We keep getting asked by prosthetists for a leg for people amputated above the knee that actually does work: powered knee and powered ankle, self-contained, battery on board. I want us to build these to order, one wearer at a time, about ten a year. The first is a right leg for someone of 85 kg in a size 45 running shoe. It hangs from the usual four-hole pattern under the socket (M6 on a 36 mm square), at most 670 mm from the floor, and the length has to be set per wearer. Trousers go over it, so no wider than 115 mm above the shoe. Mass: 5 kg with battery plus 350 g of shoe, 5.35 kg in all.

Knee: 20 N·m steady, 85 peak, 500°/s, from straight to at least 105° bent. Ankle: 28 N·m steady, 110 peak, 250°/s, at least 20° toes up and 40° toes down. Each step puts 1,000 N under the heel, then 1,000 N under the ball of the foot, 150 mm ahead of the ankle. Aim the structure at ISO 10328 level P5, 2,240 N proof load. If power or software dies on the stairs, the knee must not just drop the wearer. Our chargers are for 22.2 V packs. The socket carries our muscle-signal amplifier, which wants 5 V and CAN through a four-pole M5 plug. Expect street grit, rain splashes and curious fingers, but no wading.

It's a premium product: function comes before price, but don't waste money. We have the usual prototype shop with mills, lathes, printers and a welding bench, and outside firms for sheet work, castings, mouldings, gears, heat treatment, coatings and circuit boards.

The designer's answer:

**What one step asks**

The ball of the foot sets the hardest case. 1,000 N at 150 mm is 150 N·m at the ankle, and the drive is to give 110. A drive for the whole 150 would be heavier in every stage, so a spring beside the motor has to bring the other 40 N·m while the toes are up. At the heel, 48 mm behind the axis, the same force makes only 48 N·m. The steady ratings are about a quarter of the peaks, so heat sizes the motors and the peaks size the gearing. For the straight knee at the proof load I allow 187 N·m on its stop.

One frame from knee to foot would be stiff, but each wearer would need a new one. I make a knee module and an ankle module and join them by a short 30 mm tube between pyramid couplings. The tube sets the length and the couplings set the alignment.

**Two reductions inside a calf**

A screw with a crank is the first candidate for the knee. Over 105° the crank swings 52° each way and its lever falls to 61%. On a 40 mm crank, 85 N·m then takes 85/(0.04 × 0.61) = 3.5 kN, and the screw fills the calf where battery and boards must go. A strain-wave gear on the axis is compact, but it is stiff to turn from the output side. I want the swinging leg to turn the drive back, and a dead motor to act as a damper. So each joint gets a belt for the fast stage and two chains for the slow ones.

Knee: 128/16 × 50/10 × 44/10 = 176. With 0.88 efficiency the motor needs 85/(176 × 0.88) = 0.55 N·m at the peak and 0.13 steady, and it turns at 14,700 rpm for 500°/s. That suits a 30 by 64 mm brushless cylinder lying across the frame. Ankle: 86/12 × 37/9 × 40/10 = 118, so 1.06 N·m at the peak and 4,900 rpm. That calls for a flat motor 60 mm across and 22 long.

The last chains decide the size. The knee's output wheel has a pitch radius of 44.5 mm: 85/0.0445 = 1.9 kN, on two strands of heavy 6.35 mm chain. The ankle's has 40.5 mm: 110/0.0405 = 2.7 kN, on three strands. The ankle's is at what such a chain bears, with no reserve, and the knee's is 2% over. A fourth ankle strand would add 7.4 mm of width. The belts pull 0.55/0.0051 = 108 N and 1.06/0.0057 = 186 N, against working pulls of 130 and 190 N. The ankle's belt is the tight one.

The ankle module must stay slim enough for the shoe's collar, so its first shaft lies on the ankle axis itself. Both chains then share one centre distance. Eccentric carriers tension the output chain, and a toothed idler tensions the middle one. At the knee both shafts sit in eccentrics of 1.2 mm throw, locked in steps of 6°.

The knee turns on a 6904 and a 6804, the ankle on a 6904 and a 6805. The second shafts run in needle cups, because one may see 1.9 kN, and such a cup is rated at 5.1 kN static. The knee's extension stop squeezes a polyurethane pad first and then meets a metal land 44 mm from the axis: 187/0.044 = 4.2 kN. The 6904 sits on that side.

**Foot, spring and load cell**

The spring is a bought carbon leaf 40 mm wide, tapering from 7.5 to 4 mm. It is clamped toward the toes, bends over a polyurethane saddle and presses on an acetal sleeve at the frame's chin. I estimate 40 N·m at 10° toes up, levelling off near 50. The first leaf must be measured.

A carbon keel would be lighter, but it needs a mould and inserts for the bracket screws. I mill the keel from 13 mm of 7075, with ribs running from toe to heel, and pay for it in mass.

Under the knee frame a beam with two leaves, 9.5 mm long and 4.5 thick, measures the load. 187 N·m over their 55.5 mm spacing puts 3.4 kN on each. Bent in an S, that is 3,370 × 4.75/135 = 119 MPa, before the direct load.

**Making ten**

At this volume the frames, rotor, brackets and load cell are milled from 7075 plate. The frames are split in halves, so that their rooms are cut from the parting face. Inner corners mostly have radii of 3 mm or more for the cutter, and the 7 mm knee walls are pocketed down to 1.5 or 2 mm. Shafts and steel sprockets are turned, then toothed on the mill. The second shafts are case-hardened, because needles run directly on them. Each output sprocket is reamed together with its rotor or bracket, since both dowels carry torque; they stay a pair. Covers are PA12, printed from powder, which gives their facets and bosses without a mould. Lock rings, bearing caps and the ankle's front cover are laser-cut. Motors, chains, belts, bearings, titanium couplings, foot shell and shoe are bought. The tube adapter has a 33 mm spigot and must be ordered to drawing.

**When the power goes**

Six lithium cells in series give 6 × 3.7 = 22.2 V, and at 5 Ah 111 Wh. They lie low in the knee module. The drive board feeds both motors through a 70 A fuse; together they ask 65 A at most. If switch, watchdog or supply drops out, three transistors short the knee motor's windings from a stored charge. I estimate that the knee then yields at about 40°/s under 40 N·m.

One 8 mm cable and one 3 mm lead run outside to the ankle, and a second 3 mm lead to the load cell, with slack for alignment. Their sockets stand on a plate fixed to the frame, so everything is plugged before the cover goes on. The lead for the amplifier crosses the knee in a loop and ends in an M5 socket clipped to the rotor.

The ankle is built up in its inner frame half, endless chains laid in with their wheels, then closed, and the rest of the foot is added. The knee follows the same way; then come load cell, sockets, boards and battery. The knee's belt runs outside the frame and is reached with one cover off, but setting a new one means fresh putty round the motor. The ankle's belt is tensioned from outside, but changing it means opening the case. One knee carrier is reached only with the boards lifted.

**Where it stands against the brief**

- Knee travel: 5° past straight to 120°, against 105°. Met. Ankle: 25° up, 45° down, against 20° and 40°. Met.
- Width: covers reach 58 mm inward and 45 outward, 103 mm against 115. Met as drawn; the chains still to be added leave about 1 mm, which must be checked.
- Height: 97 + 506.5 × cos 5° = 602 mm, 604 at the tilted plate's edge, against 670. Met. Another length means another tube, with a spigot to match.
- Socket pattern: four M6 holes on a 36 mm square. Met. Amplifier: 5 V and CAN on a four-pole M5 socket. Met.
- Size 45 shoe: a 290 mm foot shell in 295 mm of room. Met as drawn, but not yet shown with the wider ankle below.
- Chargers: the pack is 22.2 V. Their plug and current must be compared with the 5.5 × 2.1 mm socket and its 3 A fuse.
- Mass: my estimate is 6.1 kg with shoe against 5.35. Missed; the added chains alone make it 6.2, before their wider wheels and frames, so the keel is the place to look.
- Peak torques and speeds: missed on paper at three places. At 85 N·m the knee's single middle chain pulls 85/(4.4 × 0.0379) = 510 N, against a limit of 500. The two strands of its output chain count as 1.7 and bear 1.91/1.7 = 1.12 kN each, against 1.1. The ankle's motor gives 0.28 N·m at 6.5 A, or 0.043 N·m/A, so 22.2 V turns it at 22.2/0.043 = 516 rad/s, 4,900 rpm, with nothing left for load: it needs a faster winding, and its higher current worked out. The rest is to be tested, with no reserve in the output chains. Steady torques: to be tested for heat. A long walk at full assistance asks more than the steady ratings, so winding thermistors will cut the current.
- 1,000 N at heel and ball: missed at the ball near neutral, otherwise to be tested. The drive holds the ball load only from about 10° toes up; near neutral it holds 110/0.15 = 730 N.
- P5 proof load: missed on paper at one place. With the toes-up stop loaded I estimate 3.6 kN on the 6805, a quarter over its static rating. The keel, at an estimated 350 MPa, is to be tested. P5's ultimate load, 1.5 times the proof load, would take it to 525 MPa, past 7075's yield of about 500. The keel must be worked out again for that and for P5's 3 million cycles, which load it beyond the 150 MPa of a 1,000 N push-off.
- Power failure, grit, splashes and fingers: to be tested. How long the stored charge keeps the windings shorted must be worked out first. Only the ball bearings have real seals; the rest is overlapping covers and narrow gaps, so the boards need a protective coating, which isn't in the model yet.
- Price: not costed.

Still to be done, and not yet in the model that follows; all six hold up its release:

1. Add a strand to each output chain, and a second middle chain beside the first at the knee, where one alone pulls 0.51 kN against a limit of 0.5, because a break can make the wearer fall. Strands share unevenly, so three count as 2.5 and four as 3.3: the output chains then bear 1.9/2.5 = 0.76 kN and 2.7/3.3 = 0.82 kN a strand, against 1.1. The second middle chain needs 7 mm and finds 3.5 free beside the rotor, so the knee grows to about 103 + 7.4 + 3.5 = 114 mm, which must still be drawn to prove that it stays under 115.
2. Replace the ankle's 6805 by a 6905: same bore, over 4 kN static. Both changes widen the ankle, and the foot shell has only 78 − 73 = 5 mm left beside the brackets for the new strand's 7.4. The inner bracket must step inward below its bearing, and its strength has to be worked out again.
3. Work out what a carbon keel saves. Will the buyer take the mass still left over?
4. Ask the buyer whether the ankle may sink to 10° under the ball load; holding it at neutral takes a 150 N·m drive.
5. Choose a faster winding for the ankle's motor. Its peak already takes the 25 A that the main connector bears, so connector, cable, bridge and fuse must be worked out again with it.
6. Work out the keel for P5's ultimate load and cycles, and how long the stored charge lasts. Specify the boards' coating.

design.py (build123d, millimetres) builds the pieces and their assembly, and ends with product, the parts list, where each made piece names the folder of its shop programs. Its other words: bodies: what moves as one, the first standing still; joins: how the copies of a body hold; joints: a tree, each at 0 in the pose drawn; stops: copies that meet at the end of a range; couples: gears, screws, belts and cables; followers: pushed along until they touch; cables: drawn only; order: each copy with the way it comes from, and how far; show: about six seconds of the product at work; stands: false if it is held, hung or bolted down; mounted: what a wall, door or bench holds; in_place: wound, tied or threaded where it sits; carries: the load of its use; yearly: how many are made in a year; spec: the ratings, loads, sizes and flows of such a product; drives: what moves each axis; tolerances: datums, sizes and fits that matter, by piece. Part 1 of 4:

FILE: design.py
"""Powered knee and ankle prosthesis, right leg, in its running shoe.

X points to the inner side, Y backward, Z up. Side outlines are (y, z) about the module's own joint axis.
"""
import functools
import math
from bisect import bisect
from itertools import accumulate

from build123d import *


CUT = Mode.SUBTRACT


def polar(r, angle, about=(0, 0)):
    return (about[0] + r * math.cos(math.radians(angle)), about[1] + r * math.sin(math.radians(angle)))


def tangents(circles):
    """The angles at which a taut string, running anticlockwise, leaves each circle (u, v, r) for the next."""
    return [math.degrees(math.atan2(b[1] - a[1], b[0] - a[0]) - math.acos((a[2] - b[2]) / math.dist(a[:2], b[:2]))) for a, b in zip(circles, circles[1:] + circles[:1])]


def pitch_radius(pitch, teeth):
    return teeth * pitch / math.tau if pitch in BELT_WIDTH else pitch / 2 / math.sin(math.pi / teeth)


class Stage:
    """A belt or chain stage, at x along its shafts. The centre distance is that at which the loop of so many pitches closes;
    where it is given, an idler (pitch radius, a point on its way, that way) is pushed into the second strand until the loop is taut."""

    def __init__(self, pitch, small, large, pitches, wheel, angle, x, strands=1, wheel_turn=0, centres=None, idler=(0, None, 0)):
        self.pitch, self.small, self.large, self.pitches, self.wheel, self.angle, self.x = pitch, small, large, pitches, wheel, angle, x
        self.r, self.R = pitch_radius(pitch, small), pitch_radius(pitch, large)
        self.strands = [(k - (strands - 1) / 2) * STRAND_PITCH for k in range(strands)]
        self.width = BELT_WIDTH[pitch] + 1 if pitch in BELT_WIDTH else TOOTH_WIDTH[pitch]
        self.rows = [(round(x + s - self.width / 2, 2), round(x + s + self.width / 2, 2)) for s in self.strands]
        self.span, self.grooves = (self.rows[0][0], self.rows[-1][1]), [(a[1], b[0]) for a, b in zip(self.rows, self.rows[1:])]
        self.ratio, self.centres, (self.idler_r, self.idler, self.idler_way) = large / small, centres or self.R + self.r, idler
        for _ in range(60):
            spare = (pitches - self.lay()) * pitch
            if centres:
                self.idler = polar(spare, self.idler_way, self.idler)
            else:
                self.centres += spare / 2
        self.first = (wheel_turn - self.ways[-1]) * large / 360 % 1
        self.pinion_turn = self.ways[0] + (self.first - self.marks[2]) % 1 * 360 / small
        if centres:
            self.idler_turn = self.ways[1] + 180 + (self.first - self.marks[4]) % 1 * 360 / self.teeth[2]

    def lay(self):
        """Counts the pitches round each wheel and along each strand, and gives their sum."""
        self.pinion = polar(self.centres, self.angle, self.wheel)
        self.circles, self.teeth = [(*self.wheel, self.R), (*self.pinion, self.r)], [self.large, self.small]
        if self.idler:
            self.circles.append((*self.idler, r := -self.idler_r))
            self.teeth.append(math.tau * r / self.pitch if self.pitch in BELT_WIDTH else math.pi / math.asin(self.pitch / 2 / r))
        self.ways = tangents(self.circles)
        self.sweeps = [(self.ways[k] - self.ways[k - 1]) % math.copysign(360, n) for k, n in enumerate(self.teeth)]
        self.runs = [(polar(a[2], way, a), polar(b[2], way, b)) for a, b, way in zip(self.circles, self.circles[1:] + self.circles[:1], self.ways)]
        self.marks = [0, *accumulate(count for n, sweep, run in zip(self.teeth, self.sweeps, self.runs) for count in (n * sweep / 360, math.dist(*run) / self.pitch))]
        return self.marks[-1]

    def pin(self, k):
        """Where the k-th pin of the chain lies."""
        leg = bisect(self.marks, s := (self.first + k) % self.marks[-1]) - 1
        t, i = (s - self.marks[leg]) / (self.marks[leg + 1] - self.marks[leg]), leg // 2
        if leg % 2:
            return tuple(p + (q - p) * t for p, q in zip(*self.runs[i]))
        return polar(self.circles[i][2], self.ways[i - 1] + t * self.sweeps[i], self.circles[i])


class Carrier:
    """The eccentric that carries a shaft: its centre lies toward throw, the two screws of its lock ring toward screws."""

    def __init__(self, shaft, throw, screws):
        self.shaft, self.throw, self.ring_turn, self.centre = shaft, throw, screws, polar(ECCENTRIC, throw, shaft)
        self.screws = [polar(CARRIER_SCREW_R, screws + a, self.centre) for a in (0, 180)]


# ---- Axes
ANKLE_HEIGHT, SHANK_LEAN = 97, 5
SHANK_LENGTH = 420  # ankle axis to knee axis
KNEE_RANGE, ANKLE_RANGE = (-5, 120), (-25, 45)  # flexion and toes down are positive

# ---- Gearing: 176:1 at the knee, 118:1 at the ankle, whose first shaft lies on the joint's axis
CHAIN_25, CHAIN_15, BELT_2, BELT_3 = 25.4 / 4, 25.4 * 3 / 16, 2, 3
CHAINS = {CHAIN_25: (3.3, 5.9, 1, 2.5), CHAIN_15: (2.48, 4.3, 0.72, 2)}  # heavy series 25H and 15H: bush, plate height, plate thickness, room beside a tooth
CHAIN_INSIDE, TOOTH_WIDTH, STRAND_PITCH, BUSH_PLAY = {CHAIN_25: 3.18, CHAIN_15: 2.38}, {CHAIN_25: 2.8, CHAIN_15: 2.2}, 7.4, 0.06
BELT_WIDTH, BELT_BACK, BELT_CORD = {BELT_2: 12, BELT_3: 10}, {BELT_2: 0.76, BELT_3: 1.2}, {BELT_2: 0.254, BELT_3: 0.381}  # belts 2MGT and HTD 3M
BELT_GROOVE = {BELT_2: (0.76, 0.58, 0.25), BELT_3: (1.25, 0.9, 0.3)}  # depth, radius and tip radius
PULLEY_WEB, PULLEY_RIM, PULLEY_BORE, PULLEY_WINDOW_D, PULLEY_WINDOW_R = 2, 1.25, 10, 26, 23.5
SMALL_BEARING, IDLER_BEARING = (8, 10.6, 16, 5), (5, 7.6, 13, 4)  # 688 and 695: bore, inner ring, outside, width; side by side they are the belts' idlers
KNEE_ROLL_R, ANKLE_ROLL_R = (size[2] / 2 + BELT_BACK[pitch] - BELT_CORD[pitch] for size, pitch in ((IDLER_BEARING, BELT_2), (SMALL_BEARING, BELT_3)))
IDLER_TEETH, IDLER_D, IDLER_HUB_D, IDLER_CUP = 11, 23, 14.6, (8, 12, 8)  # the chain's idler carries the bushes on stub teeth and runs on an HK0808: 0.22 kN at heel strike
IDLER_FOOT_D, IDLER_FOOT, IDLER_FLAT, IDLER_SINK, IDLER_TRAVEL, JACK_LENGTH = 18, 0.8, 7.8, 2.2, 1.5, 12
TENSION_THROW, TENSION_PILOT, TENSION_SLOT = 1.2, 5, (1.5, 1.2)  # half a turn of the eccentric takes up 2.7 of the ankle's belt
# At the peaks the output chains pull 1.9 kN (two strands) and 2.7 kN (three), the middle ones 0.51 and 0.76 kN; a strand of 25H lasts at 1.1 kN, one of 15H at 0.5
# The knee's belt then pulls 108 N on 6.8 teeth, the ankle's 187 N on 6.2; at the steady ratings 26 and 49 N
KNEE_OUTPUT = Stage(CHAIN_25, 10, 44, 50, (0, 0), 261, 11.3, strands=2)  # the knee's shafts point to the outer side
KNEE_MIDDLE = Stage(CHAIN_15, 10, 50, 58, KNEE_OUTPUT.pinion, 316, -14.1, wheel_turn=KNEE_OUTPUT.pinion_turn)
KNEE_BELT = Stage(BELT_2, 16, 128, 154, KNEE_MIDDLE.pinion, 240, 35, centres=72, idler=(KNEE_ROLL_R, (13, -168), 120))  # the belt slips on between the idler and the pulley's flange
ANKLE_OUTPUT = Stage(CHAIN_25, 10, 40, 46, (0, 0), 69, 7.1, strands=3, wheel_turn=SHANK_LEAN)
ANKLE_MIDDLE = Stage(CHAIN_25, 9, 37, 44, ANKLE_OUTPUT.pinion, ANKLE_OUTPUT.angle + 180, -23.1, wheel_turn=ANKLE_OUTPUT.pinion_turn, centres=ANKLE_OUTPUT.centres,
                     idler=(pitch_radius(CHAIN_25, IDLER_TEETH), (29, 0), 150))
ANKLE_BELT = Stage(BELT_3, 12, 86, 113, (0, 0), 101.5, -11.6, centres=85.5, idler=(ANKLE_ROLL_R, (-30, 71), 345))
TENSION_TURN = 100
TENSION_AT = polar(-TENSION_THROW, TENSION_TURN, ANKLE_BELT.idler)
HUB_D, HEXAGON, SECOND_BODY_D, SECOND_BORE, FIRST_BODY_D, FIRST_BORE = 17, 11, 12.5, 5.3, 11.5, (5.3, 48)
KNEE_WEB, ANKLE_WEB, SPROCKET_SKIN, SPROCKET_RIM, SPROCKET_GROOVE, MIDDLE_WINDOWS, MIDDLE_SPOKE = 5, 9, 1, 6, 3.4, (11, 31.5), 4.2
KEY_SIZE, KEY_LENGTH, KEY_SEAT, KEY_WAY = 3, 8, 1.8, 1.4  # DIN 6885 A
LEAD_IN, CENTRE_HOLE, BOND_PLAY, PRESS, SIDE_GAP = 0.4, 2.6, 0.03, 0.04, 0.5
JOURNAL_FIT, SMALL_JOURNAL_FIT, SEAT_FIT, FLOAT_FIT = 0.01, 0.006, 0.01, 0.02  # journals are k6, bearing seats M7, floating ones G7

# ---- Frames, bearings and carriers
FRAME_X, ROOM_X, POCKET_FLOOR = 27, 20, 1.5  # outer and inner faces of the side walls, and what their pockets leave
PIVOT_BEARING, SHAFT_BEARING, HEAVY_BEARING = (20, 23.8, 32, 7), (10, 13.8, 22, 6), (20, 25.4, 37, 9)  # 6804, 6900, 6904: bore, inner ring, outside, width
KNEE_BEARINGS, PIVOT_BOSS_X = {1: HEAVY_BEARING, -1: PIVOT_BEARING}, FRAME_X - HEAVY_BEARING[3]  # the 6904 is on the extension stop's side
ANKLE_BEARINGS = {1: HEAVY_BEARING, -1: (25, 28.8, 37, 7)}  # 6904 on the sprocket's side, 6805 on the outer
NEEDLE_CUP, NEEDLE_PLAY, CUP_FIT, THRUST_WASHER, END_PLAY = (10, 14, 10), 0.03, 0.02, (5.3, 10, 1), 0.15  # HK1010 and a nylon washer: bore, outside, width
WAVE_WASHER = (17, 21.6, 1)  # bore, outside, fitted height, 2 when free; it loads the floating outer bearing of each first shaft
CARRIER_D, CARRIER_FLANGE_D, CARRIER_FLANGE, CARRIER_EYE, CARRIER_SCREW_R = 27, 31, 1.5, 15, 17.5
CARRIER_TOP = FRAME_X + 0.15  # the flange stands proud, so that the lock ring clamps it
# The ring's tooth drops into a notch of the carrier and bears 0.2 kN at most. The ring fits four ways round, which sets the carrier in steps of 6 degrees
RING_THICK, RING_EAR_R, RING_TOOTH_AT, NOTCHES, NOTCH_WIDTH, NOTCH_ROOT, CARRIER_BOSS_D = 2, 3.8, -3, 15, 2.2, 10.3, 24
CARRIER_CAP_D, CARRIER_CAP_TOP, THROW_MARK, THROW_MARK_R = 19.5, 32.2, (1.8, 1), 8.2
ECCENTRIC = 1.2  # as drawn a shaft can go 0.6 nearer and 1.8 further, which takes up 1 % of wear
DOWEL_D, DOWEL_LENGTH, DRIVE_DOWEL_D, DOWEL_GRIP = 4, 12, 5, 0.02  # ISO 2338, tight in one part and sliding in the other
DOWEL_SLOT_WIDTH, DOWEL_SLOT_DEPTH, DOWEL_FLOAT = 4.02, 7, 0.3  # each frame's second dowel has so much room toward the first and away from it
PITCHES = {2: 0.4, 2.5: 0.45, 3: 0.5, 4: 0.7, 5: 0.8, 6: 1, 8: 1.25}
CLEAR = {2: 2.2, 3: 3.4, 4: 4.5, 5: 5.5, 6: 6.6, 8: 9}
FRAME_SCREW_GRIP = 17  # from under the head to the parting face
PAD_THICK, PAD_PROUD, KNEE_PAD, STRAIGHT_PAD, ANKLE_PAD = 6.4, 2.5, (14, ROOM_X), (12, 10), (18, FRAME_X - ROOM_X)  # stop pads lie in undercut seats: length of the flat, width

# ---- Knee module
KNEE_FRONT, KNEE_BACK, KNEE_BOTTOM, KNEE_STEP, KNEE_CAP_R = -26, 75, -190, -108, 55
KNEE_CHEEK_R, KNEE_WALL, LIP_ANGLE, LIP_THICKNESS, RUN_GAP = 48, 2.5, 158.5, 3, 0.5  # the panel's lip stays 25 clear of the rotor's table
KNEE_SCREWS, KNEE_DOWELS = [(-49, -27), (70, -84), (70, -103), (8.5, -140)], [(-50, -37), (70, -93.5)]
KNEE_CARRIERS = [Carrier(KNEE_OUTPUT.pinion, KNEE_OUTPUT.angle - 60, 36), Carrier(KNEE_MIDDLE.pinion, KNEE_MIDDLE.angle + 60, 187)]
CAP_D, CAP_EYE, CAP_THICK, CAP_SCREW_R, CAP_EAR_R = 40, 28, 3, 22, 4.8
CAP_SCREWS = [polar(CAP_SCREW_R, a) for a in (90, 210, 330)]
ROTOR_NECK, ROTOR_TABLE, ROTOR_HUB_D, ROTOR_RIM, ROTOR_WINDOWS, TABLE_EDGE_R = (-2.5, 7.5), (50, 58), 27, 1.8, [(152, 283), (288, 410)], 2
# Extension stop: the rotor's lug meets the pad, and after 0.5 a land of the frame beside it. 187 N m put 4.2 kN on the land (80 MPa) and 2.9 kN on the 6904
LUG_R, LUG_ANGLES, STOP_PAD_R, STOP_SQUEEZE = (26, 47.5), (134, 150), 32.5, 0.5
ROTOR_SCREWS, ROTOR_DOWELS = [polar(19.5, a) for a in (60, 120, 240, 300)], [polar(19.5, a) for a in (0, 180)]
PIVOT_BORE, MAGNET_D, MAGNET_THICK, KNEE_MAGNET_X = 17, 6, 3, 25
FLEXION_PAD_Z = 57  # along the rotor
ELECTRODE_CLIP, ELECTRODE_SOCKET_D, CLIP_THICK, CLIP_REACH = (9, 53.5), 6, 1, 7.5
KNEE_MOTOR_D, KNEE_MOTOR_LENGTH, KNEE_MOTOR_X, MOTOR_SHAFT, MOTOR_PILOT, MOTOR_PLATE = 30, 64, -24.5, 5, 15, 3
KNEE_MOTOR_BORE, PUTTY_LENGTH = 31.6, 7  # once the belt is set, putty fills the bore in both side walls: 0.2 K/W from the motor's case to the frame
KNEE_MOTOR_SCREWS, KNEE_PLATE_EARS = [polar(11.8, a) for a in (65, 185, 305)], [polar(21, a) for a in (135, 315)]
BAY_Y, BAY_Z, BATTERY_LENGTH, BATTERY_PAD, BATTERY_GAP, BATTERY_PLAY = (14, 72), (-182, -120), 73, 2, 1.5, 0.6  # the foam is squeezed by a quarter
PANEL_LEADS = (-7, -131)  # way through the wall for the switch and charge leads
BOARD_SCREWS = [(9.5, -112), (58, -110.5), (66, -84), (26.5, -68)]
DRIVE_OUTLINE = [(70, -117), (70, -80), (52, -40), (6, -40), (6, -67), (-4, -77), (-33, -77), (-33, -94), (-23, -117)]
CONTROL_OUTLINE = [(70, -117), (70, -80), (59, -56), (-6, -56), (-6, -118), (-12, -124), (-12, -142), (12, -142), (12, -117)]
BOARD_THICK, BOARD_LIFT, BOARD_GAP = 1.6, 3, 15
DRIVE_BOARD_X = FRAME_X + BOARD_LIFT
CONTROL_BOARD_X = DRIVE_BOARD_X + BOARD_THICK + BOARD_GAP
THERMAL_PAD, THERMAL_PAD_AT = (74, 6.5, 2.5), (24, -84)  # a gap filler, which the transistors squeeze by a fifth
DRIVE_PLUGS = {"knee motor": (17.5, -57), "ankle motor": (40.5, -57), "battery": (-4, -107.5), "link": (-19, -99.5), "knee Hall": (-19, -105.5), "ankle Hall": (-17.5, -111.5),
               "front panel": (-5.5, -100), "dump resistor": (65.5, -97.5)}
CONTROL_PLUGS = {"link": (-2.5, -83), "knee encoder": (20, -59.5), "electrodes": (33, -59.5), "ankle encoder": (-2.5, -72), "load cell": (-2.5, -96.5)}
KNEE_ENCODER_PLUG, LOAD_PLUG, GAUGE_PLUGS, SOCKET_HEIGHT = (0, -19), (13, 9.5), [(0, -9.5), (0, 9.5)], 3
DUMP_AT, DUMP_SIZE, DUMP_HOLE = (-19, -38), (21, 16, 5), 5  # a TO-247 case on the frame's inner face; its hole from its end

# ---- Covers
SKIN, WING_THICK, COVER_BOTTOM = 2, 1, -193
GUARD_SPANS = [(ROTOR_NECK[1] + RUN_GAP, FRAME_X), (-FRAME_X, ROTOR_NECK[0] - RUN_GAP)]  # the rotor's rim fills the slot between them
GUARD_THICK, GUARD_WRAP, GUARD_BEND, GUARD_TAIL, GUARD_FLAT, GUARD_EDGE_R = 0.5, 188, 2, 84, 24.5, 0.2
PANEL_HOLES, PANEL_HOLE_D, PANEL_WELL = [(1, -120), (-6, -143)], 10.5, 4
PANEL_SCREWS = [(5, -67), (-23.5, -91), (-23.5, -8), (-23.5, -185), (23.5, -185), (23.5, -91)]
COVER_BACK_SCREWS, COVER_TOP_SCREW, COVER_LOW_SCREW = [(23.5, -93), (23.5, -117)], (0, 34), (23.5, 61)
# z, then x and y of the front edge, x of the side, y of the crease, y of the back
INNER_COVER = [(COVER_BOTTOM, 31, -28, 57, -11, 69), (-183, 31, -28, 58, -11, 77), (-130, 31, -24, 58, -8, 77), (-88, 29, -44, 58, -9, 77),
               (-49, 29, -58, 53, -22, 60), (0, 29, -58, 44, -32, 50), (50, 29, -58, 36, -36, 50)]
OUTER_COVER = [(COVER_BOTTOM, 32, -27, 44, -12, 69), (-183, 32, -27, 45, -12, 77), (-112, 32, -27, 45, -12, 77), (-82, 29, -48, 45, -16, 77),
               (-55, 29, -50, 45, -24, 63), (0, 29, -50, 40, -30, 50), (50, 29, -50, 36, -30, 50)]
COVER_TOP_R, TAB_THICK, COVER_TAB = 47, 1.5, [(20, -82), (13, -60), (13, -2)]
CARD_SLOT, CARD_SLOT_AT, CARD_END_Y = (5, 14), (50.3, -133), -12.8  # the seated card ends flush in the slot; pressed, it springs out by 4
MAIN_SOCKET_AT, SENSOR_SOCKETS_AT, ELECTRODE_EXIT, ELECTRODE_X = (43, 3), [(41, 44), (38, 24)], (0, 7), 41.8
SOCKET_PLATE, SOCKET_PLATE_SCREWS = ((FRAME_X, 54.5), (-18, 53)), [(-14, -186), (34, -186)]  # the sockets stay on the frame when the cover comes off

# ---- Load cell
CELL_BOTTOM, CELL_BACK, CELL_X, CELL_NECK_X, CELL_STEP, NOSE_X = -236, 45.5, 28.2, FRAME_X - 0.2, -194, 22
NOSE = [(-40, KNEE_BOTTOM), (-62, -214), (-60, CELL_BOTTOM)]
CELL_SHOULDER = [(-27, KNEE_BOTTOM), (-27, -204, 7), (-46, -227, 2), (-46, CELL_BOTTOM)]
NOSE_POCKET, NOSE_BEVEL = (32, 21, 3.5), 2.5
CELL_ROOM_X, CELL_LEDGE, CELL_ROOF = 26.2, -205, -199
KEY_HOLE_D, KEY_HOLE_Z, BACK_KEY_HOLE_D, BACK_KEY_HOLE_Z = 14, -225.5, 20, -222.5  # a hexagon key reaches the set screws at 7 degrees of tilt
# Body weight strains the gauges by 0.011 %; 100 N m of bending adds 65 MPa at the leaves' filleted roots
BEAM_X, BEAM_Y, BEAM_MIDDLE_X, BEAM_FREE, BEAM_THICK, BEAM_FILLET, BEAM_EYE = 20, 42.5, 25, (23, 32.5), 7.5, 1.5, 24
CELL_SCREWS = [(x, y) for x in (-14, 14) for y in (-19, 20.5)]
BEAM_SCREWS = [(x, y) for x in (-13, 13) for y in (-37.5, 37.5)]
GAUGE_SIZE, GAUGES = (10, 6.4, 0.3), [(0, way * sum(BEAM_FREE) / 2) for way in (-1, 1)]
LOAD_BOARD_SIZE, LOAD_BOARD_SCREWS, LOAD_LEAD = (40, 26), [(-16.5, 0), (16.5, 0)], (23.2, 28)

# ---- Pyramid couplings: four M6 on a 36 mm square, four M8 set screws, 30 mm tube
ADAPTER_SIZE, ADAPTER_PLATE, ADAPTER_HOLES = 51, 5, [(x, y) for x in (-18, 18) for y in (-18, 18)]
DOME_R, DOME_CENTRE, PYRAMID_NECK, PYRAMID_FROM, PYRAMID_TO, PYRAMID_TAPER = 25, -13, 13, 10, 22, 10
RECEIVER_D, RECEIVER_BORE, RECEIVER_FROM, RECEIVER_TO, SET_SCREW_Z, SET_SCREW_LENGTH = 38, 25, 7, 23.5, 16.5, 12
PYLON_D, PYLON_WALL, PYLON_LENGTH, PYLON_SEAT, CLAMP_TOP, CLAMP_BOLT = 30, 2, 34, 25, 51, (-19.5, 45.5)
# The adapter's spigot is pressed through the whole pylon, so the tube clamp grips over it: 165 N m pry with 35 MPa. The clamp holds the cross pin in
SPIGOT_FROM, SPIGOT_LENGTH, SPIGOT_PRESS, SPIGOT_BORES, CROSS_PIN_D, CROSS_PIN_Z = 25.5, 33, 0.07, (21, 23), 4, 7

# ---- Ankle module
ANKLE_FRONT, ANKLE_TOP, ANKLE_BROW, BROW_ANGLE, BROW_R, BROW_X, ANKLE_SPLIT = -49, 123, 104, 41, 12, 25, -2
ANKLE_FACES, ANKLE_ROOMS, ANKLE_LEDGE = {1: FRAME_X, -1: -32}, {1: ROOM_X, -1: -28}, -25  # the walls, by side
ANKLE_SCREWS, ANKLE_DOWELS = [(-41.5, 38.5), (20.5, 106.5), (2, 117.5)], [(-44, 26.5), (10, 113)]
ANKLE_CARRIER = Carrier(ANKLE_OUTPUT.pinion, ANKLE_OUTPUT.angle - 60, 84)
ANKLE_MOTOR_D, ANKLE_MOTOR_LENGTH, MOTOR_LEADS, LEAD_SLEEVE = 60, 22, (14, 102.5), (5.5, 6.5, 23)
ANKLE_MOTOR_SCREWS, ANKLE_PLATE_EARS = [polar(12.5, a) for a in (70, 190, 310)], [polar(39.5, 20), polar(35.5, 228)]
SHROUD_ANGLES, SHROUD_WALL, CASE_WALL, WAIST, WAIST_R = (175.7, 370), 1.2, 1.5, (56.8, 10), 12  # the waist clears the shoe with the toes down
TRAY_WALL, TRAY_FLOOR_X, TRAY_PEG_D, PARTITION_THICK, PRINT_PLAY = 0.8, -17.8, 4, 0.5, 0.2  # the belt runs dry in a room of its own between the chains
TRAY_PEGS = [polar(36, 200), polar(36, 295), (-21, 87)]
TRUNNION_SHOULDER, TRUNNION_BORES, FIRST_BEARINGS = 3.5, {1: 13, -1: 18}, {1: SMALL_BEARING, -1: SHAFT_BEARING}  # the trunnions are of one piece with the walls
CHIN, CHIN_R, CHIN_PIN, SLEEVE_D = polar(55.5, 213.5), 6.8, 8, 15
SIGHT_PLUG, OIL_HOLES, OIL_PLUG_D = (-37, 48), {1: (-27, 28), -1: (30, 89)}, 4  # each chain's room has a plugged oil hole
ENCODER_AT, ENCODER_SIZE, ENCODER_X, ENCODER_SCREWS, ENCODER_LEAD = (0, 20.3), (24, 14), 23.5, [(-9, 0), (9, 0)], (0, 36)
ENCODER_CHIP, ENCODER_PLUG = (0, -4), (0, 3.6)  # the chip lies beside the ring's rim, in 150 mT radial and 55 mT tangential field
RING_MAGNET, RING_SEAT, SPROCKET_EYE, GROMMET_D = (14, 25, 5), 1.9, 21, 6.5
SILVER_WIDTH, SILVER_THICK, SILVER_BOTTOM, SILVER_SLOPE = 48, 1, 14, 27
SILVER_SCREW_X, SILVER_SCREW_Z, SILVER_SCREW_UP = 11, 32, 21
BLACK_OUTLINE, BLACK_X = [(-48, 73, 5), (6, 66, 8), (19, 78, 8), (19, 121, 5), (-31, 121, 5), (-48, 104, 8)], 39
BLACK_SCREWS, BLACK_CABLE_Z, BLACK_LEAD_Z = [(-26.5, 116.5), (10, 116.5)], 94, 84

# ---- Foot, all inside the shoe
CHEEK_X, CHEEK_RING_X, CHEEK_R, CHEEK_EYE, FOOT_Z, KEEL_PAD = {1: 36, -1: -37.3}, {1: 38.4, -1: -40.4}, 22.5, 33, -56, 13
BOSS_R, BOSS_ANGLES, BOSS_SCREW_X, BOSS_DOWEL_D, BOSS_DOWEL_LENGTH = (20, 34), (218, 322), 27.6, 8, 20
BOSS_SCREWS, BOSS_DOWELS = [polar(26.5, a) for a in (257, 283)], [polar(26.5, a) for a in (233, 307)]
WEB_X, WEB_REACH, HEEL_PAD_R, CHIN_PAD_Z = ROOM_X + SIDE_GAP, 42, 32.5, -40  # the inner bracket's web bears the toes-down stop and carries the toes-up pad
BRACKET_Y, BRACKET_SOLE, SOLE_FROM = (-19, 24), 8, {1: 4, -1: -18}
LAND_LENGTH, LAND_SLOPE = 6, 50.4  # toes up, once the pad has given 1, the outer chin lies flat on a land of the outer bracket
FOOT_SCREWS = [(11, -10), (11, 16), (28, 16), (-24.5, -10), (-24.5, 16)]
# The spring is a tapered carbon laminate that rises from the toes to the chin, over a crowned saddle: it works from neutral, gives 40 N m at 10 degrees and levels off near 50
LEAF_WIDTH, LEAF_THICK, LEAF_TIP_THICK, LEAF_TIP_R, LEAF_SLOPE, LEAF_SKEW = 40, 7.5, 4, 3, 8, 5
LEAF_END, LEAF_CLAMP, LEAF_ROOT, LEAF_TIP = -151, -143, -110, 16.5  # along the leaf, from where the chin touches it
SADDLE_LENGTH, SADDLE_THICK, SADDLE_CROWN = 18, 2, 120
LEAF = Pos(0, *polar(SLEEVE_D / 2, LEAF_SLOPE - 90, CHIN)) * Rot(LEAF_SLOPE, 0, LEAF_SKEW)
KEEL_FLOOR, KEEL_TAB, RIB_WIDTH, BAR_SIZE, CLAMP_GAP = 2, 3.4, 9, (62, 16, 8), 0.4
LEAF_SCREWS = [(s * (LEAF_WIDTH + RIB_WIDTH + 0.4) / 2, LEAF_CLAMP) for s in (-1, 1)]
# The ribs run unbroken from the toes to the heel: 150 MPa at push-off with the spring bent, 350 at the proof load of ISO 10328 P5
FOOT_PLATE = [(-22, 58.5, 24), (-36, 34, 30), (-36, -20, 100), (-30, -70, 100), (-23, -154, 100), (-16, -214, 14), (42.5, -214, 16), (42.5, -154, 100), (34.5, -70, 100), (36, -20, 100), (36, 34, 30), (22, 58.5, 24)]
KEEL_POCKETS = [((-60, 60), (45, 80)), ((-19, 19), (25, 60)), ((-17, 3), (-4, 10)), ((-60, 60), (-230, -195))]  # heel tab, between the heel's ribs and between the brackets, toe tab
SHELL_WALL, SHELL_TOP, TOE_LOCK, HEEL_LOCK, LIP_THICK, KEEL_PLAY = 2, 72, -200, 46, 7, 0.2  # the keel's tabs go 14 deep into the solid toe and 12 under the heel's lip
INSOLE = ANKLE_HEIGHT + FOOT_Z - KEEL_PAD - SHELL_WALL

# ---- Shoe and foot shell: distance ahead of the ankle, outer side, inner side, top, fullness
SHOE = [(-67, -43.5, 43, 126, 6), (20, -45, 44, 128, 6), (62, -42, 46, 116, 3.6), (105, -39, 54, 87, 2.8), (145, -40, 61, 72, 3.2), (234, -31, 62, 64, 3)]
SHELL = [(-62, -40, 39.5, 122, 6), (20, -41.7, 40.7, 124, 6), (62, -38.5, 42.5, 111.5, 3.6), (105, -35.5, 50.5, 82.5, 2.8), (145, -36.5, 57.5, 68.5, 3.2), (228, -27.5, 58, 60, 3)]
SHOE_ENDS, SHELL_ENDS, SHOE_WALL = dict(start=(38, "z"), end=(54, "dome")), dict(start=(35, "z"), end=(49, "dome")), 3
COLLAR = [(-66, 150), (-66, 106, 6), (-15, 77, 40), (30, 84, 40), (80, 83), (80, 150)]
HEEL_COLLAR, COLLAR_FALL = [(5, 150), (5, 92), (52, 82.5, 30), (66, 79, 10), (80, 79), (80, 150)], (30, 8)  # from that x it falls by so many degrees to the outer side
SOLE_PLAN = [(3, 78), (-31, 64), (-47, 20), (-46, -50), (-44, -110), (-42, -155), (-28, -200), (-6, -231), (18, -238), (43, -227), (61, -195), (64, -150), (56, -95), (49, -45), (52, 20), (39, 64)]
SOLE_TOP = [(-250, 42), (-205, 34), (-150, 32), (-90, 36), (-37, 47), (20, 45), (80, 40)]
TREAD, OUTSOLE = [(-260, 30), (-165, 0, 150), (-88, 0, 20), (-60, 8, 30), (-25, 8, 30), (0, 0, 20), (55, 0, 40), (85, 10)], 4
TONGUE = [(-140, 73, 15, 3, 18), (-105, 90, 22, 5, 30), (-82, 107, 27, 6, 48), (-73, 126, 28, 5, 70), (-69, 139, 25, 4.5, 78), (-68, 145, 16, 2.5, 80)]  # y, z, half width, half thickness, slope


# ======== Outlines and features

def wrap(*circles):
    """The outline that a taut string takes anticlockwise round circles (u, v, r): r = 0 is a corner, a negative r a hollow."""
    circles, edges = [(*c, 0)[:3] for c in circles], []
    ways = tangents(circles)
    for k, (a, b) in enumerate(zip(circles, circles[1:] + circles[:1])):
        if a[2]:
            sweep = (ways[k] - ways[k - 1]) % math.copysign(360, a[2])
            edges.append(Edge.make_three_point_arc(*(polar(a[2], ways[k - 1] + sweep * t, a) for t in (0, 0.5, 1))))
        edges.append(Edge.make_line(polar(a[2], ways[k], a), polar(b[2], ways[k], b)))
    return Face(Wire(edges))


def corners(*points):
    """The circles that round the corners (u, v, radius) of a polygon."""
    out = []
    for a, p, b in zip(points[-1:] + points[:-1], points, points[1:] + points[:1]):
        come, go = (math.degrees(math.atan2(t[1] - s[1], t[0] - s[0])) for s, t in ((a, p), (p, b)))
        turn = (go - come + 180) % 360 - 180
        r = math.copysign((*p, 0)[2], turn)
        out.append((*polar(r / math.cos(math.radians(turn / 2)), come + turn / 2 + 90, p), r))
    return out


def outline(*points):
    return wrap(*corners(*points))


def oblong(us, vs, r=0):
    return outline((us[0], vs[0], r), (us[1], vs[0], r), (us[1], vs[1], r), (us[0], vs[1], r))


def centred(w, h, r=0, at=(0, 0)):
    return oblong((at[0] - w / 2, at[0] + w / 2), (at[1] - h / 2, at[1] + h / 2), r)


def disc(d, at=(0, 0)):
    return Face(Wire.make_circle(d / 2, Plane((*at, 0))))


def slot(a, b, width):
    return wrap((*a, width / 2), (*b, width / 2))


def sector(radii, angles, round_ends=False, corner=0):
    (r, R), (a, b) = radii, angles
    arcs = [Edge.make_three_point_arc(*(polar(q, t) for t in turns)) for q, turns in ((R, (a, (a + b) / 2, b)), (r, (b, (a + b) / 2, a)))]
    ends = [Edge.make_three_point_arc(polar(p, t), polar((R - r) / 2, t + way, polar((R + r) / 2, t)), polar(q, t)) if round_ends else Edge.make_line(polar(p, t), polar(q, t))
            for p, q, t, way in ((R, r, b, 90), (r, R, a, -90))]
    face = Face(Wire([arcs[0], ends[0], arcs[1], ends[1]]))
    return face.fillet_2d(corner, face.vertices()) if corner else face


def along_x(sketch, x0, x1, mode=Mode.ADD):
    """Extrudes a side outline from x0 to x1."""
    return extrude(Plane.YZ.offset(min(x0, x1)) * sketch, abs(x1 - x0), dir=(1, 0, 0), mode=mode)


def along_y(sketch, y0, y1, mode=Mode.ADD):
    """Extrudes a front outline (x, z) from y0 to y1."""
    return extrude(Plane.XZ.offset(-min(y0, y1)) * sketch, abs(y1 - y0), dir=(0, 1, 0), mode=mode)


def along_z(sketch, z0, z1, mode=Mode.ADD):
    return extrude(Plane.XY.offset(min(z0, z1)) * sketch, abs(z1 - z0), dir=(0, 0, 1), mode=mode)


def turned(profile, mode=Mode.ADD):
    """Revolves a half section (r, z) about Z."""
    return revolve(Face(Wire.make_polygon([(r, 0, z) for r, z in profile])), Axis.Z, mode=mode)


def holes(mouths, way, d, depth, sink=0, tapped=False):
    """Holes from their mouths along a way. sink: the 90 degree countersink's diameter; tapped: a blind thread, with its core hole below."""
    core, below = (round(d - PITCHES[d], 1) / 2, 2.5 * PITCHES[d]) if tapped else (0, 0)
    top = [(sink / 2, 0), (d / 2, (sink - d) / 2)] if sink else [(d / 2, 0)]
    profile = [(0, 0), *top, (d / 2, depth), *([(core, depth), (core, depth + below)] if tapped else []), (0, depth + below)]
    tool = Solid.revolve(Face(Wire.make_polygon([(r, 0, z) for r, z in profile])), 360, Axis.Z)
    add([Plane(mouth, z_dir=way) * tool for mouth in mouths], mode=CUT)


def holes_x(spots, d, x0, x1, **how):
    holes([(x0, *s) for s in spots], (x1 - x0, 0, 0), d, abs(x1 - x0), **how)


def holes_z(spots, d, z0, z1, **how):
    holes([(*s, z0) for s in spots], (0, 0, z1 - z0), d, abs(z1 - z0), **how)


def seat_x(spots, d, x0, x1):
    """A fitting bore with its lead-in."""
    holes_x(spots, d, x0, x1, sink=d + 2 * LEAD_IN)


def countersink(d):
    """For an ISO 10642 head."""
    return 2.24 * d


def steps(start, *lengths, lead=LEAD_IN):
    """The outside of a shaft, (r, z), from (diameter, to) steps, with a lead-in at both ends."""
    side = [p for (d, to), since in zip(lengths, [start] + [z for _, z in lengths]) for p in ((d / 2, since), (d / 2, to))]
    (r0, z0), (r1, z1) = side[0], side[-1]
    return [(r0 - lead, z0), (r0, z0 + lead), *side[1:-1], (r1, z1 - lead), (r1 - lead, z1)]


def solid_of(side, bore=0):
    return [(bore / 2, side[0][1]), *side, (bore / 2, side[-1][1])]


def tip_diameter(pitch, teeth):
    return round(pitch / math.tan(math.pi / teeth) + 0.6 * pitch, 1)


def tooth_form(pitch, teeth):
    """After ISO 606: the radius of the seat, half the angle that it spans, the radius of the convex flank, and the angle that this runs through."""
    bush = CHAINS[pitch][0]
    flank = 0.12 * bush * (teeth + 2)
    return bush / 2 + BUSH_PLAY, 65 - 45 / teeth, flank, math.degrees(0.5 * pitch / flank)


def tooth_gaps(pitch, teeth):
    """The gaps of a chain wheel; the first lies on +X."""
    (seat, half, flank, sweep), R = tooth_form(pitch, teeth), pitch_radius(pitch, teeth)
    right, left = ([polar(flank, s * (t * sweep - half), polar(seat + flank, s * (180 - half), (R, 0))) for t in (0, 0.5, 1)] for s in (-1, 1))
    mouth = [right[-1], (R + pitch / 2, 0), left[-1]]
    gap = Face(Wire([Edge.make_three_point_arc(left[0], (R - seat, 0), right[0]), Edge.make_three_point_arc(*right),
                     *(Edge.make_line(p, q) for p, q in zip(mouth, mouth[1:])), Edge.make_three_point_arc(*left[::-1])]))
    return Sketch([gap.rotate(Axis.Z, 360 * k / teeth) for k in range(teeth)])


def on_rotor(flexion, y, z):
    """Where a point of the knee rotor lies in the frame at that flexion."""
    return polar(z, 90 - flexion, polar(y, -flexion))


def pulley_tip(pitch, teeth):
    return pitch_radius(pitch, teeth) - BELT_CORD[pitch]


def belt_teeth(pitch, teeth):
    """The outline of a timing pulley: round grooves that flare into rounded tips."""
    (depth, r, t), tip = BELT_GROOVE[pitch], pulley_tip(pitch, teeth)
    a, b = tip - depth + r, tip - t
    mouth = math.degrees(math.acos((a * a + b * b - (r + t) ** 2) / (2 * a * b)))
    flank = math.degrees(math.atan2(-polar(b, mouth)[1], a - polar(b, mouth)[0]))
    points = []
    for turn in (360 * k / teeth for k in range(teeth)):
        left, right = ([polar(t, turn + s * w, polar(b, turn + s * mouth)) for w in (mouth, (mouth + flank) / 2, flank)] for s in (-1, 1))
        points += [*left, polar(tip - depth, turn), *right[::-1], polar(tip, turn + 180 / teeth)]
    return Face(Wire([Edge.make_three_point_arc(points[k], points[k + 1], points[(k + 2) % len(points)]) for k in range(0, len(points), 2)]))


def pad_place(middle, looking):
    """Lays a stop pad's outline on a side outline: the middle of its face, and the angle at which the face looks."""
    return Pos(*polar(-PAD_THICK / 2, looking, middle)) * Rot(0, 0, looking + 90)


def pad_outline(size):
    return slot((-size[0] / 2, 0), (size[0] / 2, 0), PAD_THICK)


def lock_ring_outline(grow=0):
    hub = (0, 0, CARRIER_FLANGE_D / 2 + grow)
    return wrap((CARRIER_SCREW_R, 0, RING_EAR_R + grow), hub, (-CARRIER_SCREW_R, 0, RING_EAR_R + grow), hub)


def carrier_seat(carrier, face, room, sunk=False):
    """sunk: the lock ring lies flush in a pocket."""
    top = face - math.copysign(RING_THICK * sunk, face)
    floor = top - math.copysign(CARRIER_FLANGE, face)
    if sunk:
        along_x(Pos(*carrier.centre) * Rot(0, 0, carrier.ring_turn) * lock_ring_outline(0.4), face, top, CUT)
    holes_x([carrier.centre], CARRIER_FLANGE_D + 0.3, top, floor)
    seat_x([carrier.centre], CARRIER_D, floor, room)
    holes_x(carrier.screws, 3, top, room)


def dowel_slot_ends(dowels):
    first, second = dowels
    line = math.degrees(math.atan2(second[1] - first[1], second[0] - first[0]))
    return [polar(s * DOWEL_FLOAT, line, second) for s in (-1, 1)]


def frame_fastenings(screws, dowels, split, face):
    """The halves meet at x = split on two dowels: the first locates the outer half by a hole, the second clocks it by a slot. The screws come from the outer side."""
    depth = DOWEL_LENGTH / 2 + 2
    if face > 0:
        seat_x(dowels, DOWEL_D - DOWEL_GRIP, split, split + depth)
        holes_x(screws, 4, split, split + 10, tapped=True)
    else:
        seat_x(dowels[:1], DOWEL_D, split, split - depth)
        along_x(slot(*dowel_slot_ends(dowels), DOWEL_SLOT_WIDTH), split, split - DOWEL_SLOT_DEPTH, CUT)
        mouth = Plane.YZ.offset(split) * slot(*dowel_slot_ends(dowels), DOWEL_SLOT_WIDTH)
        chamfer([edge for edge in edges() if all(mouth.is_inside(edge @ t, 0.001) for t in (0.5, 0, 1))], LEAD_IN)
        holes_x(screws, CLEAR[4], split, face)
        holes_x(screws, 7.5, face, split - FRAME_SCREW_GRIP)


# ======== Flowing bodies

def section(x, y0, y1, z1, n, z0):
    """An arch across X at x, from y0 to y1 on the floor z0, z1 high. n: 2 an ellipse, 6 nearly square."""
    y, half = (y0 + y1) / 2, (y1 - y0) / 2
    turns = [k * math.pi / 400 for k in range(401)]
    rise = [abs(math.sin(t)) ** (2 / n) if 0 < k < 400 else 0 for k, t in enumerate(turns)]
    fine = [(math.copysign(abs(math.cos(t)) ** (2 / n), math.cos(t)), r) for t, r in zip(turns, rise)]
    run = [0, *accumulate(math.dist(a, b) for a, b in zip(fine, fine[1:]))]
    spots = [(bisect(run, s := run[-1] * k / 12) - 1, s) for k in range(1, 12)]
    between = [[u + (v - u) * (s - run[i]) / (run[i + 1] - run[i]) for u, v in zip(fine[i], fine[i + 1])] for i, s in spots]
    arch = Edge.make_spline([Vector(x, y + half * u, z0 + (z1 - z0) * v) for u, v in (fine[0], *between, fine[-1])],
                            [Vector(0, 0, way * (z1 - z0) * run[-1] / 12) for way in (1, -1)], parameters=list(range(13)), scale=False)
    return Wire([arch, Edge.make_line((x, y0, z0), (x, y1, z0))])


def closed_end(row, depth, how):
    """Rows that close an end over depth, as a "dome" or as a barrel about "z"."""
    x, y0, y1, z1, n, z0 = row
    y = (y0 + y1) / 2
    return [(x + depth * (1 - math.sqrt(1 - f * f)), y + (y0 - y) * f, y + (y1 - y) * f, z0 + (z1 - z0) * (f if how == "dome" else 1), n, z0)
            for f in (0.12, 0.2, 0.3, 0.4, 0.5, 0.6, 0.7, 0.8, 0.87, 0.93, 0.97, 0.99, 1)]


def even(rows, count=30):
    """Rows at even steps, on curves that pass through the given ones and never overshoot them."""
    gaps = [math.hypot(b[0] - a[0], max(abs(v - u) for u, v in zip(a[1:4], b[1:4]))) for a, b in zip(rows, rows[1:])]
    rates = [[(v - u) / h for u, v in zip(a, b)] for a, b, h in zip(rows, rows[1:], gaps)]
    slopes = [rates[0], *([2 * p * q / (p + q) if p * q > 0 else 0 for p, q in zip(a, b)] for a, b in zip(rates, rates[1:])), rates[-1]]
    out = []
    for i in range(count):
        s, k = i * sum(gaps) / (count - 1), 0
        while k < len(gaps) - 1 and s > gaps[k]:
            s, k = s - gaps[k], k + 1
        t, h = s / gaps[k], gaps[k]
        out.append([(1 + 2 * t) * (1 - t) ** 2 * a + t * (1 - t) ** 2 * h * p + t * t * (3 - 2 * t) * b + t * t * (t - 1) * h * q for a, b, p, q in zip(rows[k], rows[k + 1], slopes[k], slopes[k + 1])])
    return out


def last(rows, floor, start, end, wall=0):
    """A foot-shaped solid from heel to toe, standing on z = floor; with wall, the same that much smaller."""
    rows = [(x + wall * ((k == 0) - (k == len(rows) - 1)), y0 + wall, y1 - wall, z1 - wall, n, floor) for k, (x, y0, y1, z1, n) in enumerate(rows)]
    rows = closed_end(rows[0], start[0] - wall, start[1]) + rows[1:-1] + closed_end(rows[-1], wall - end[0], end[1])[::-1]
    return Solid.make_loft([Plane((0, 0, 0), (0, -1, 0), (0, 0, 1)) * section(*r) for r in even(rows)])


def faceted(rows, side, wall=0):
    """A side cover's body through its rows; with wall, the room in it, which is open toward the frame."""
    rim, wires = FRAME_X - bool(wall), []
    for k, (z, edge_x, edge_y, x, crease, back) in enumerate(rows):
        mitre = wall * math.tan(math.atan2(crease - edge_y, x - edge_x) / 2), wall * math.tan(math.atan2(x - edge_x, crease - edge_y) / 2)
        points = [(rim, edge_y + wall, 0), (edge_x - mitre[0], edge_y + wall, 0), (x - wall, crease + mitre[1], 6 - wall), (x - wall, back - wall, 6 - wall), (rim, back - wall, 0)]
        wires.append(Pos(0, 0, z + wall * (k == 0)) * outline(*[(side * u, v, r) for u, v, r in points]).outer_wire())
    return Solid.make_loft(wires, ruled=True)


# ======== Knee module

STOP_FACE = ADAPTER_SIZE / 2 + PAD_PROUD  # the frame's rear shoulder, from the rotor's middle plane
STOP_ANGLE = LUG_ANGLES[1] - KNEE_RANGE[0]
EXTENSION_PAD = pad_place(polar(STOP_PAD_R, STOP_ANGLE), STOP_ANGLE - 90)
FLEXION_PAD = pad_place(on_rotor(KNEE_RANGE[1], ADAPTER_SIZE / 2, FLEXION_PAD_Z), 180 - KNEE_RANGE[1])


def knee_front(grow=0):
    """The frame's front from the top down, as circles."""
    return [(0, 0, KNEE_CAP_R + grow), (14 - KNEE_CAP_R, KNEE_STEP + 14, 14 + grow), (KNEE_FRONT - 4.5, KNEE_STEP - 4.5, grow - 4.5), (KNEE_FRONT - grow, KNEE_BOTTOM, 0)]


def knee_sweep():
    """What the rotor's table sweeps above the cheeks, with room for a finger in front of it."""
    high, r = KNEE_RANGE[1], 4.5
    out = KNEE_CHEEK_R + r + 0.05
    root = math.sqrt(out ** 2 - (STOP_FACE - r) ** 2)
    return wrap((-90, 90), polar(90, LIP_ANGLE + 4), (*polar(out, LIP_ANGLE + 3), r), (0, 0, -KNEE_CHEEK_R), (*on_rotor(high, STOP_FACE - r, root), r), on_rotor(high, STOP_FACE, 130), (100, 90))


def knee_stop(r, back):
    """A point r out on the face that the rotor's lug meets, so far behind it."""
    return polar(back, STOP_ANGLE + 90, polar(r, STOP_ANGLE))


def chain_room(side, *front):
    """The outer half keeps a shoulder for the flexion pad"""
    high, rear = KNEE_RANGE[1], KNEE_BACK - KNEE_WALL - 3.2
    if side > 0:
        back = [(63, -77, 4.5), (38, -57.5), (42, -52)]
    else:
        back = [(63, -77, 4.5), (*on_rotor(high, STOP_FACE + 7.2, 76), 4.5), (*on_rotor(high, STOP_FACE + 4, 65), -3), (*on_rotor(high, STOP_FACE + 4, 47.3), -3), on_rotor(high, STOP_FACE - 3, 44.3), (70, -45)]
    return wrap((60, 60), *front, (*KNEE_SCREWS[0], -4.5), (*KNEE_DOWELS[0], -4), (-47.8, -49, 4.5), (-40.3, -93.5, 12), (-18, -113.5, -8),
                (20, BAY_Z[1] + KNEE_WALL + 3.2, 3.2), (rear, BAY_Z[1] + KNEE_WALL + 3.2, 3.2), (*KNEE_SCREWS[2], -4.5), (*KNEE_SCREWS[1], -4.5), *back)

def knee_edge_holes(side):
    """Tapped holes in the edges of a frame half: mouth, way, thread, depth, blind."""
    return [*[((x, -KNEE_CAP_R if z > KNEE_STEP else KNEE_FRONT, z), (0, 1, 0), 3, 6 if abs(x) > ROOM_X else 4.5, abs(x) > ROOM_X) for x, z in PANEL_SCREWS if x * side > 0],
            *[((side * x, KNEE_BACK, z), (0, -1, 0), 3, 6 if x > ROOM_X else 3.5, x > ROOM_X) for x, z in COVER_BACK_SCREWS],
            ((side * COVER_LOW_SCREW[0], COVER_LOW_SCREW[1], KNEE_BOTTOM), (0, 0, 1), 3, 5, True),
            *[((x, y, KNEE_BOTTOM), (0, 0, 1), 5, 8.6, y < 0) for x, y in CELL_SCREWS if x * side > 0]]


def motor_plate_outline(ears, idler, grow=0):
    """Two ears, and between the second and the first a lobe for the belt's idler."""
    hub = (0, 0, 16.5 + grow)
    return wrap((*ears[0], 4.5 + grow), hub, (*ears[1], 4.5 + grow), (*idler, 6.5 + grow), hub)


def from_motor(stage, at):
    return (at[0] - stage.pinion[0], at[1] - stage.pinion[1])


KNEE_POST, ANKLE_PILOT = from_motor(KNEE_BELT, KNEE_BELT.idler), from_motor(ANKLE_BELT, TENSION_AT)


def knee_frame(side):
    outer, inner, skin, motor = side * FRAME_X, side * ROOM_X, side * (FRAME_X - POCKET_FLOOR), KNEE_BELT.pinion
    with BuildPart() as frame:
        along_x(wrap(*knee_front(), (KNEE_BACK - 8, KNEE_BOTTOM + 8, 8), (KNEE_BACK, 0)), 0, outer)
        along_x(knee_sweep(), 0, outer, CUT)
        along_x(chain_room(side, (0, 0, KNEE_CAP_R - KNEE_WALL), (*polar(KNEE_CAP_R - KNEE_WALL - 4.4, 196), 4.5)), 0, GUARD_SPANS[0][0] if side > 0 else inner, CUT)
        if side > 0:
            # beside the rotor's rim stands the extension stop, on a thicker wall that runs to the bearing
            top, foot = (-60, 60), (KNEE_WALL + 5 - KNEE_CAP_R, -4, 4.5)
            block = [knee_stop(70, STOP_SQUEEZE), knee_stop(STOP_PAD_R + 5, STOP_SQUEEZE), knee_stop(STOP_PAD_R, PAD_PROUD), (*knee_stop(22.5, PAD_PROUD + 2), -2), (*knee_stop(23.5, 8), -3)]
            along_x(chain_room(side, top, *block, foot), 0, PIVOT_BOSS_X, CUT)
            along_x(chain_room(side, top, knee_stop(55, 0), (0, 0, -HEAVY_BEARING[2] / 2 - 1.5), (*CAP_SCREWS[1], -3), foot), 0, inner, CUT)
        # switch room and battery bay
        along_x(wrap((-40, KNEE_STEP), (-40, -174), (motor[0], -174), (BAY_Y[0] - KNEE_WALL - 3.2, -151, 3.2), (*KNEE_SCREWS[3], -4.5),
                     *[(BAY_Y[0] - KNEE_WALL - 4.5, z, 4.5) for z in (-130, -121)], (-19, KNEE_STEP - 4.5, 4.5)), 0, inner, CUT)
        along_x(oblong(BAY_Y, BAY_Z, 4.5), 0, outer if side > 0 else inner, CUT)
        along_x(oblong((27, 66), (KNEE_BOTTOM + 2.5, -170), 4.5), 0, inner, CUT)
        along_x(oblong((-40, BAY_Y[0] - 3), (KNEE_BOTTOM + 2.5, -160), 4.5), 0, side * 8.5, CUT)
        holes_x([motor], KNEE_MOTOR_BORE, 0, outer)
        seat_x([(0, 0)], KNEE_BEARINGS[side][2] - SEAT_FIT, outer, outer - side * KNEE_BEARINGS[side][3])
        holes_x([*CAP_SCREWS, COVER_TOP_SCREW], 3, outer, side * PIVOT_BOSS_X)
        for angles in [(-62, 82), (98, 129), (206, 235)] if side > 0 else [(-62, 82), (98, 235)]:
            along_x(sector((25.5, 45.5), angles, corner=4.5), inner, skin, CUT)
        along_x(Pos(*KNEE_CARRIERS[0].centre) * sector((22.5, 40.5), (143, 284), round_ends=True), inner, skin, CUT)
        if side > 0:
            for pocket in (((9, -86), (22.5, -86), (22.5, -49), (9, -49)), ((30.5, -85), (58, -85), (58, -73), (30.5, -57))):
                along_x(outline(*[(*p, 4.5) for p in pocket]), inner, skin - 0.5, CUT)
        else:
            along_x(outline((9, -85, 4.5), (58, -85, 4.5), (58, -75.5, 4.5), (9, -47.5, 4.5)), inner, skin, CUT)
        along_x(oblong((-21, 2), (-146 if side > 0 else -143, -116), 4.5), inner, outer if side > 0 else skin, CUT)
        for carrier in KNEE_CARRIERS:
            carrier_seat(carrier, outer, inner, sunk=carrier is KNEE_CARRIERS[1])
        frame_fastenings(KNEE_SCREWS, KNEE_DOWELS, 0, outer)
        if side > 0:
            holes_x([*BOARD_SCREWS, *SOCKET_PLATE_SCREWS], 3, outer, outer - 5, tapped=True)
            holes_x([DUMP_AT], 3, outer, inner)
            along_x(EXTENSION_PAD * pad_outline(STRAIGHT_PAD), 0, PIVOT_BOSS_X, CUT)
        else:
            along_x(FLEXION_PAD * pad_outline(KNEE_PAD), 0, inner, CUT)
            along_x(oblong((19.5, 71), (-181, -122), 4.5), inner, skin, CUT)
            along_x(Pos(*motor) * motor_plate_outline(KNEE_PLATE_EARS, KNEE_POST, 1), outer, KNEE_MOTOR_X, CUT)
            holes_x([(motor[0] + u, motor[1] + v) for u, v in KNEE_PLATE_EARS], 3, KNEE_MOTOR_X, KNEE_MOTOR_X + 6, tapped=True)
        for mouth, way, d, depth, blind in knee_edge_holes(side):
            holes([mouth], way, d, depth, tapped=blind)
    return frame.part


def make_knee_frame_inner():
    return knee_frame(1)


def make_knee_frame_outer():
    return knee_frame(-1)


CLIP_THREAD = ((ELECTRODE_CLIP[0], -ADAPTER_SIZE / 2, ELECTRODE_CLIP[1]), (0, 1, 0), 3, 6)
TABLE_THREADS = [((x, y, ROTOR_TABLE[1]), (0, 0, -1), 6, 13, False) for x, y in ADAPTER_HOLES]


def make_knee_rotor():
    """Its rim runs flush between the chain guards, and a blunt skirt under the table's front pushes a finger ahead of it."""
    half, (under, top), seat, rim, r = ADAPTER_SIZE / 2, ROTOR_TABLE, -KNEE_OUTPUT.span[0], KNEE_CHEEK_R + GUARD_THICK, TABLE_EDGE_R
    neck = half + 6.5
    nose, waist = math.sqrt((under + r + 0.02) ** 2 - (half - r) ** 2), math.sqrt((rim + 6.55) ** 2 - neck ** 2)
    with BuildPart() as rotor:
        along_x(wrap((half, top), (-half, top), (r - half, nose, r), (0, 0, -under), (half - r, under + r, r)), -half, half)
        along_x(wrap((half, top), (-half, top), (-neck, waist, -6.5), (0, 0, rim), (neck, waist, -6.5)), *ROTOR_NECK)
        for angles in ROTOR_WINDOWS:
            along_x(sector((half - 0.8, rim - ROTOR_RIM), angles, corner=6.5), *ROTOR_NECK, CUT)
        along_x(sector(LUG_R, LUG_ANGLES, corner=0.5), 0, PIVOT_BOSS_X - SIDE_GAP)
        along_x(disc(ADAPTER_SIZE - 2), seat, 0)
        along_x(disc(ROTOR_HUB_D - 0.04), seat - KNEE_WEB - 1, 0)
        along_x(disc(PIVOT_BEARING[1] - 0.3), -ROOM_X, 0)
        along_x(disc(HEAVY_BEARING[1] - 0.3), 0, PIVOT_BOSS_X)
        seat_x([(0, 0)], PIVOT_BEARING[0], -ROOM_X, PIVOT_BOSS_X)
        holes_x(ROTOR_SCREWS, 5, seat, ROTOR_NECK[1])
        seat_x(ROTOR_DOWELS, DRIVE_DOWEL_D - DOWEL_GRIP, seat, ROTOR_NECK[1])
        holes([CLIP_THREAD[0]], *CLIP_THREAD[1:], tapped=True)
        for mouth, way, d, depth, _ in TABLE_THREADS:
            holes([mouth], way, d, depth)
    return rotor.part


PIVOT_JOURNAL = PIVOT_BEARING[0] + JOURNAL_FIT


def knee_pivot_side(stock=0):
    """stock: what is left on the diameters for grinding."""
    return steps(-FRAME_X, (PIVOT_JOURNAL + stock, -ROOM_X), (PIVOT_BEARING[0] + PRESS + stock, PIVOT_BOSS_X), (PIVOT_JOURNAL + stock, FRAME_X), lead=LEAD_IN + stock / 2)


def make_knee_pivot():
    with BuildPart() as shaft:
        turned(solid_of(knee_pivot_side(), PIVOT_BORE))
    return shaft.part


MAGNET_HOLDER = steps(ROOM_X, (PIVOT_BORE - BOND_PLAY, FRAME_X))


def make_magnet_holder():
    with BuildPart() as plug:
        turned(solid_of(MAGNET_HOLDER))
        holes_z([(0, 0)], MAGNET_D + 0.1, FRAME_X, KNEE_MAGNET_X)
    return plug.part


def make_bearing_cap():
    with BuildPart() as cap:
        along_z(wrap(*[c for at in CAP_SCREWS for c in ((*at, CAP_EAR_R), (0, 0, CAP_D / 2))]), 0, CAP_THICK)
        holes_z([(0, 0)], CAP_EYE, 0, CAP_THICK)
        holes_z(CAP_SCREWS, CLEAR[3], 0, CAP_THICK)
    return cap.part


def stop_pad(size):
    with BuildPart() as pad:
        along_z(pad_outline(size), 0, size[1])
    return pad.part


def make_knee_stop_pad():
    return stop_pad(KNEE_PAD)


def make_extension_pad():
    return stop_pad(STRAIGHT_PAD)


def make_ankle_stop_pad():
    return stop_pad(ANKLE_PAD)


def make_front_panel():
    front = KNEE_FRONT - SKIN
    with BuildPart() as panel:
        along_x(wrap(*knee_front(SKIN), (70, KNEE_BOTTOM)), -FRAME_X, FRAME_X)
        along_x(wrap(*knee_front(), (KNEE_FRONT, -200), (90, -200), (90, 0)), -FRAME_X, FRAME_X, CUT)
        along_x(outline((0, 0), (90, 0), (90, 90), (-90, 90), polar(90, LIP_ANGLE)), -FRAME_X, FRAME_X, CUT)
        # a rounded lip comes down over the ends of the chain guards
        low, high = KNEE_CHEEK_R + GUARD_THICK + RUN_GAP + LIP_THICKNESS / 2, KNEE_CAP_R + SKIN - LIP_THICKNESS / 2 + 0.1
        along_x(slot(polar(low, LIP_ANGLE), polar(high, LIP_ANGLE), LIP_THICKNESS), -FRAME_X, FRAME_X)
        for at in PANEL_HOLES:
            along_y(disc(PANEL_HOLE_D + 3.5, at), KNEE_FRONT, front + PANEL_WELL + SKIN)
            along_y(disc(PANEL_HOLE_D, at), front, front + PANEL_WELL, CUT)
            along_y(disc(8.3, at), front, 0, CUT)
        for x, z in PANEL_SCREWS:
            along_y(disc(CLEAR[3], (x, z)), -KNEE_CAP_R - SKIN, 0, CUT)
    return panel.part


def crown(front, wall):
    return wrap((0, 0, COVER_TOP_R - wall), (front + wall, COVER_TAB[-1][1]), (front + wall, -200), (130, -200), (130 - wall, -170))


def wing(lap):
    """Where a cover stands behind the frame's slope and needs a wall toward the middle."""
    return outline(*(on_rotor(KNEE_RANGE[1], y, z) for y, z in ((STOP_FACE + lap, 35), (STOP_FACE + lap, 130), (-30, 130), (-30, 35))))


def socket_plate_outline(grow=0):
    (x0, x1), (y0, y1) = SOCKET_PLATE
    return outline((x0 - grow, y0 - grow), (36, y0 - grow, 2), (x1 + grow, y0 + 12 - grow, 3), (x1 + grow, y1 + grow, 3), (x0 - grow, y1 + grow))
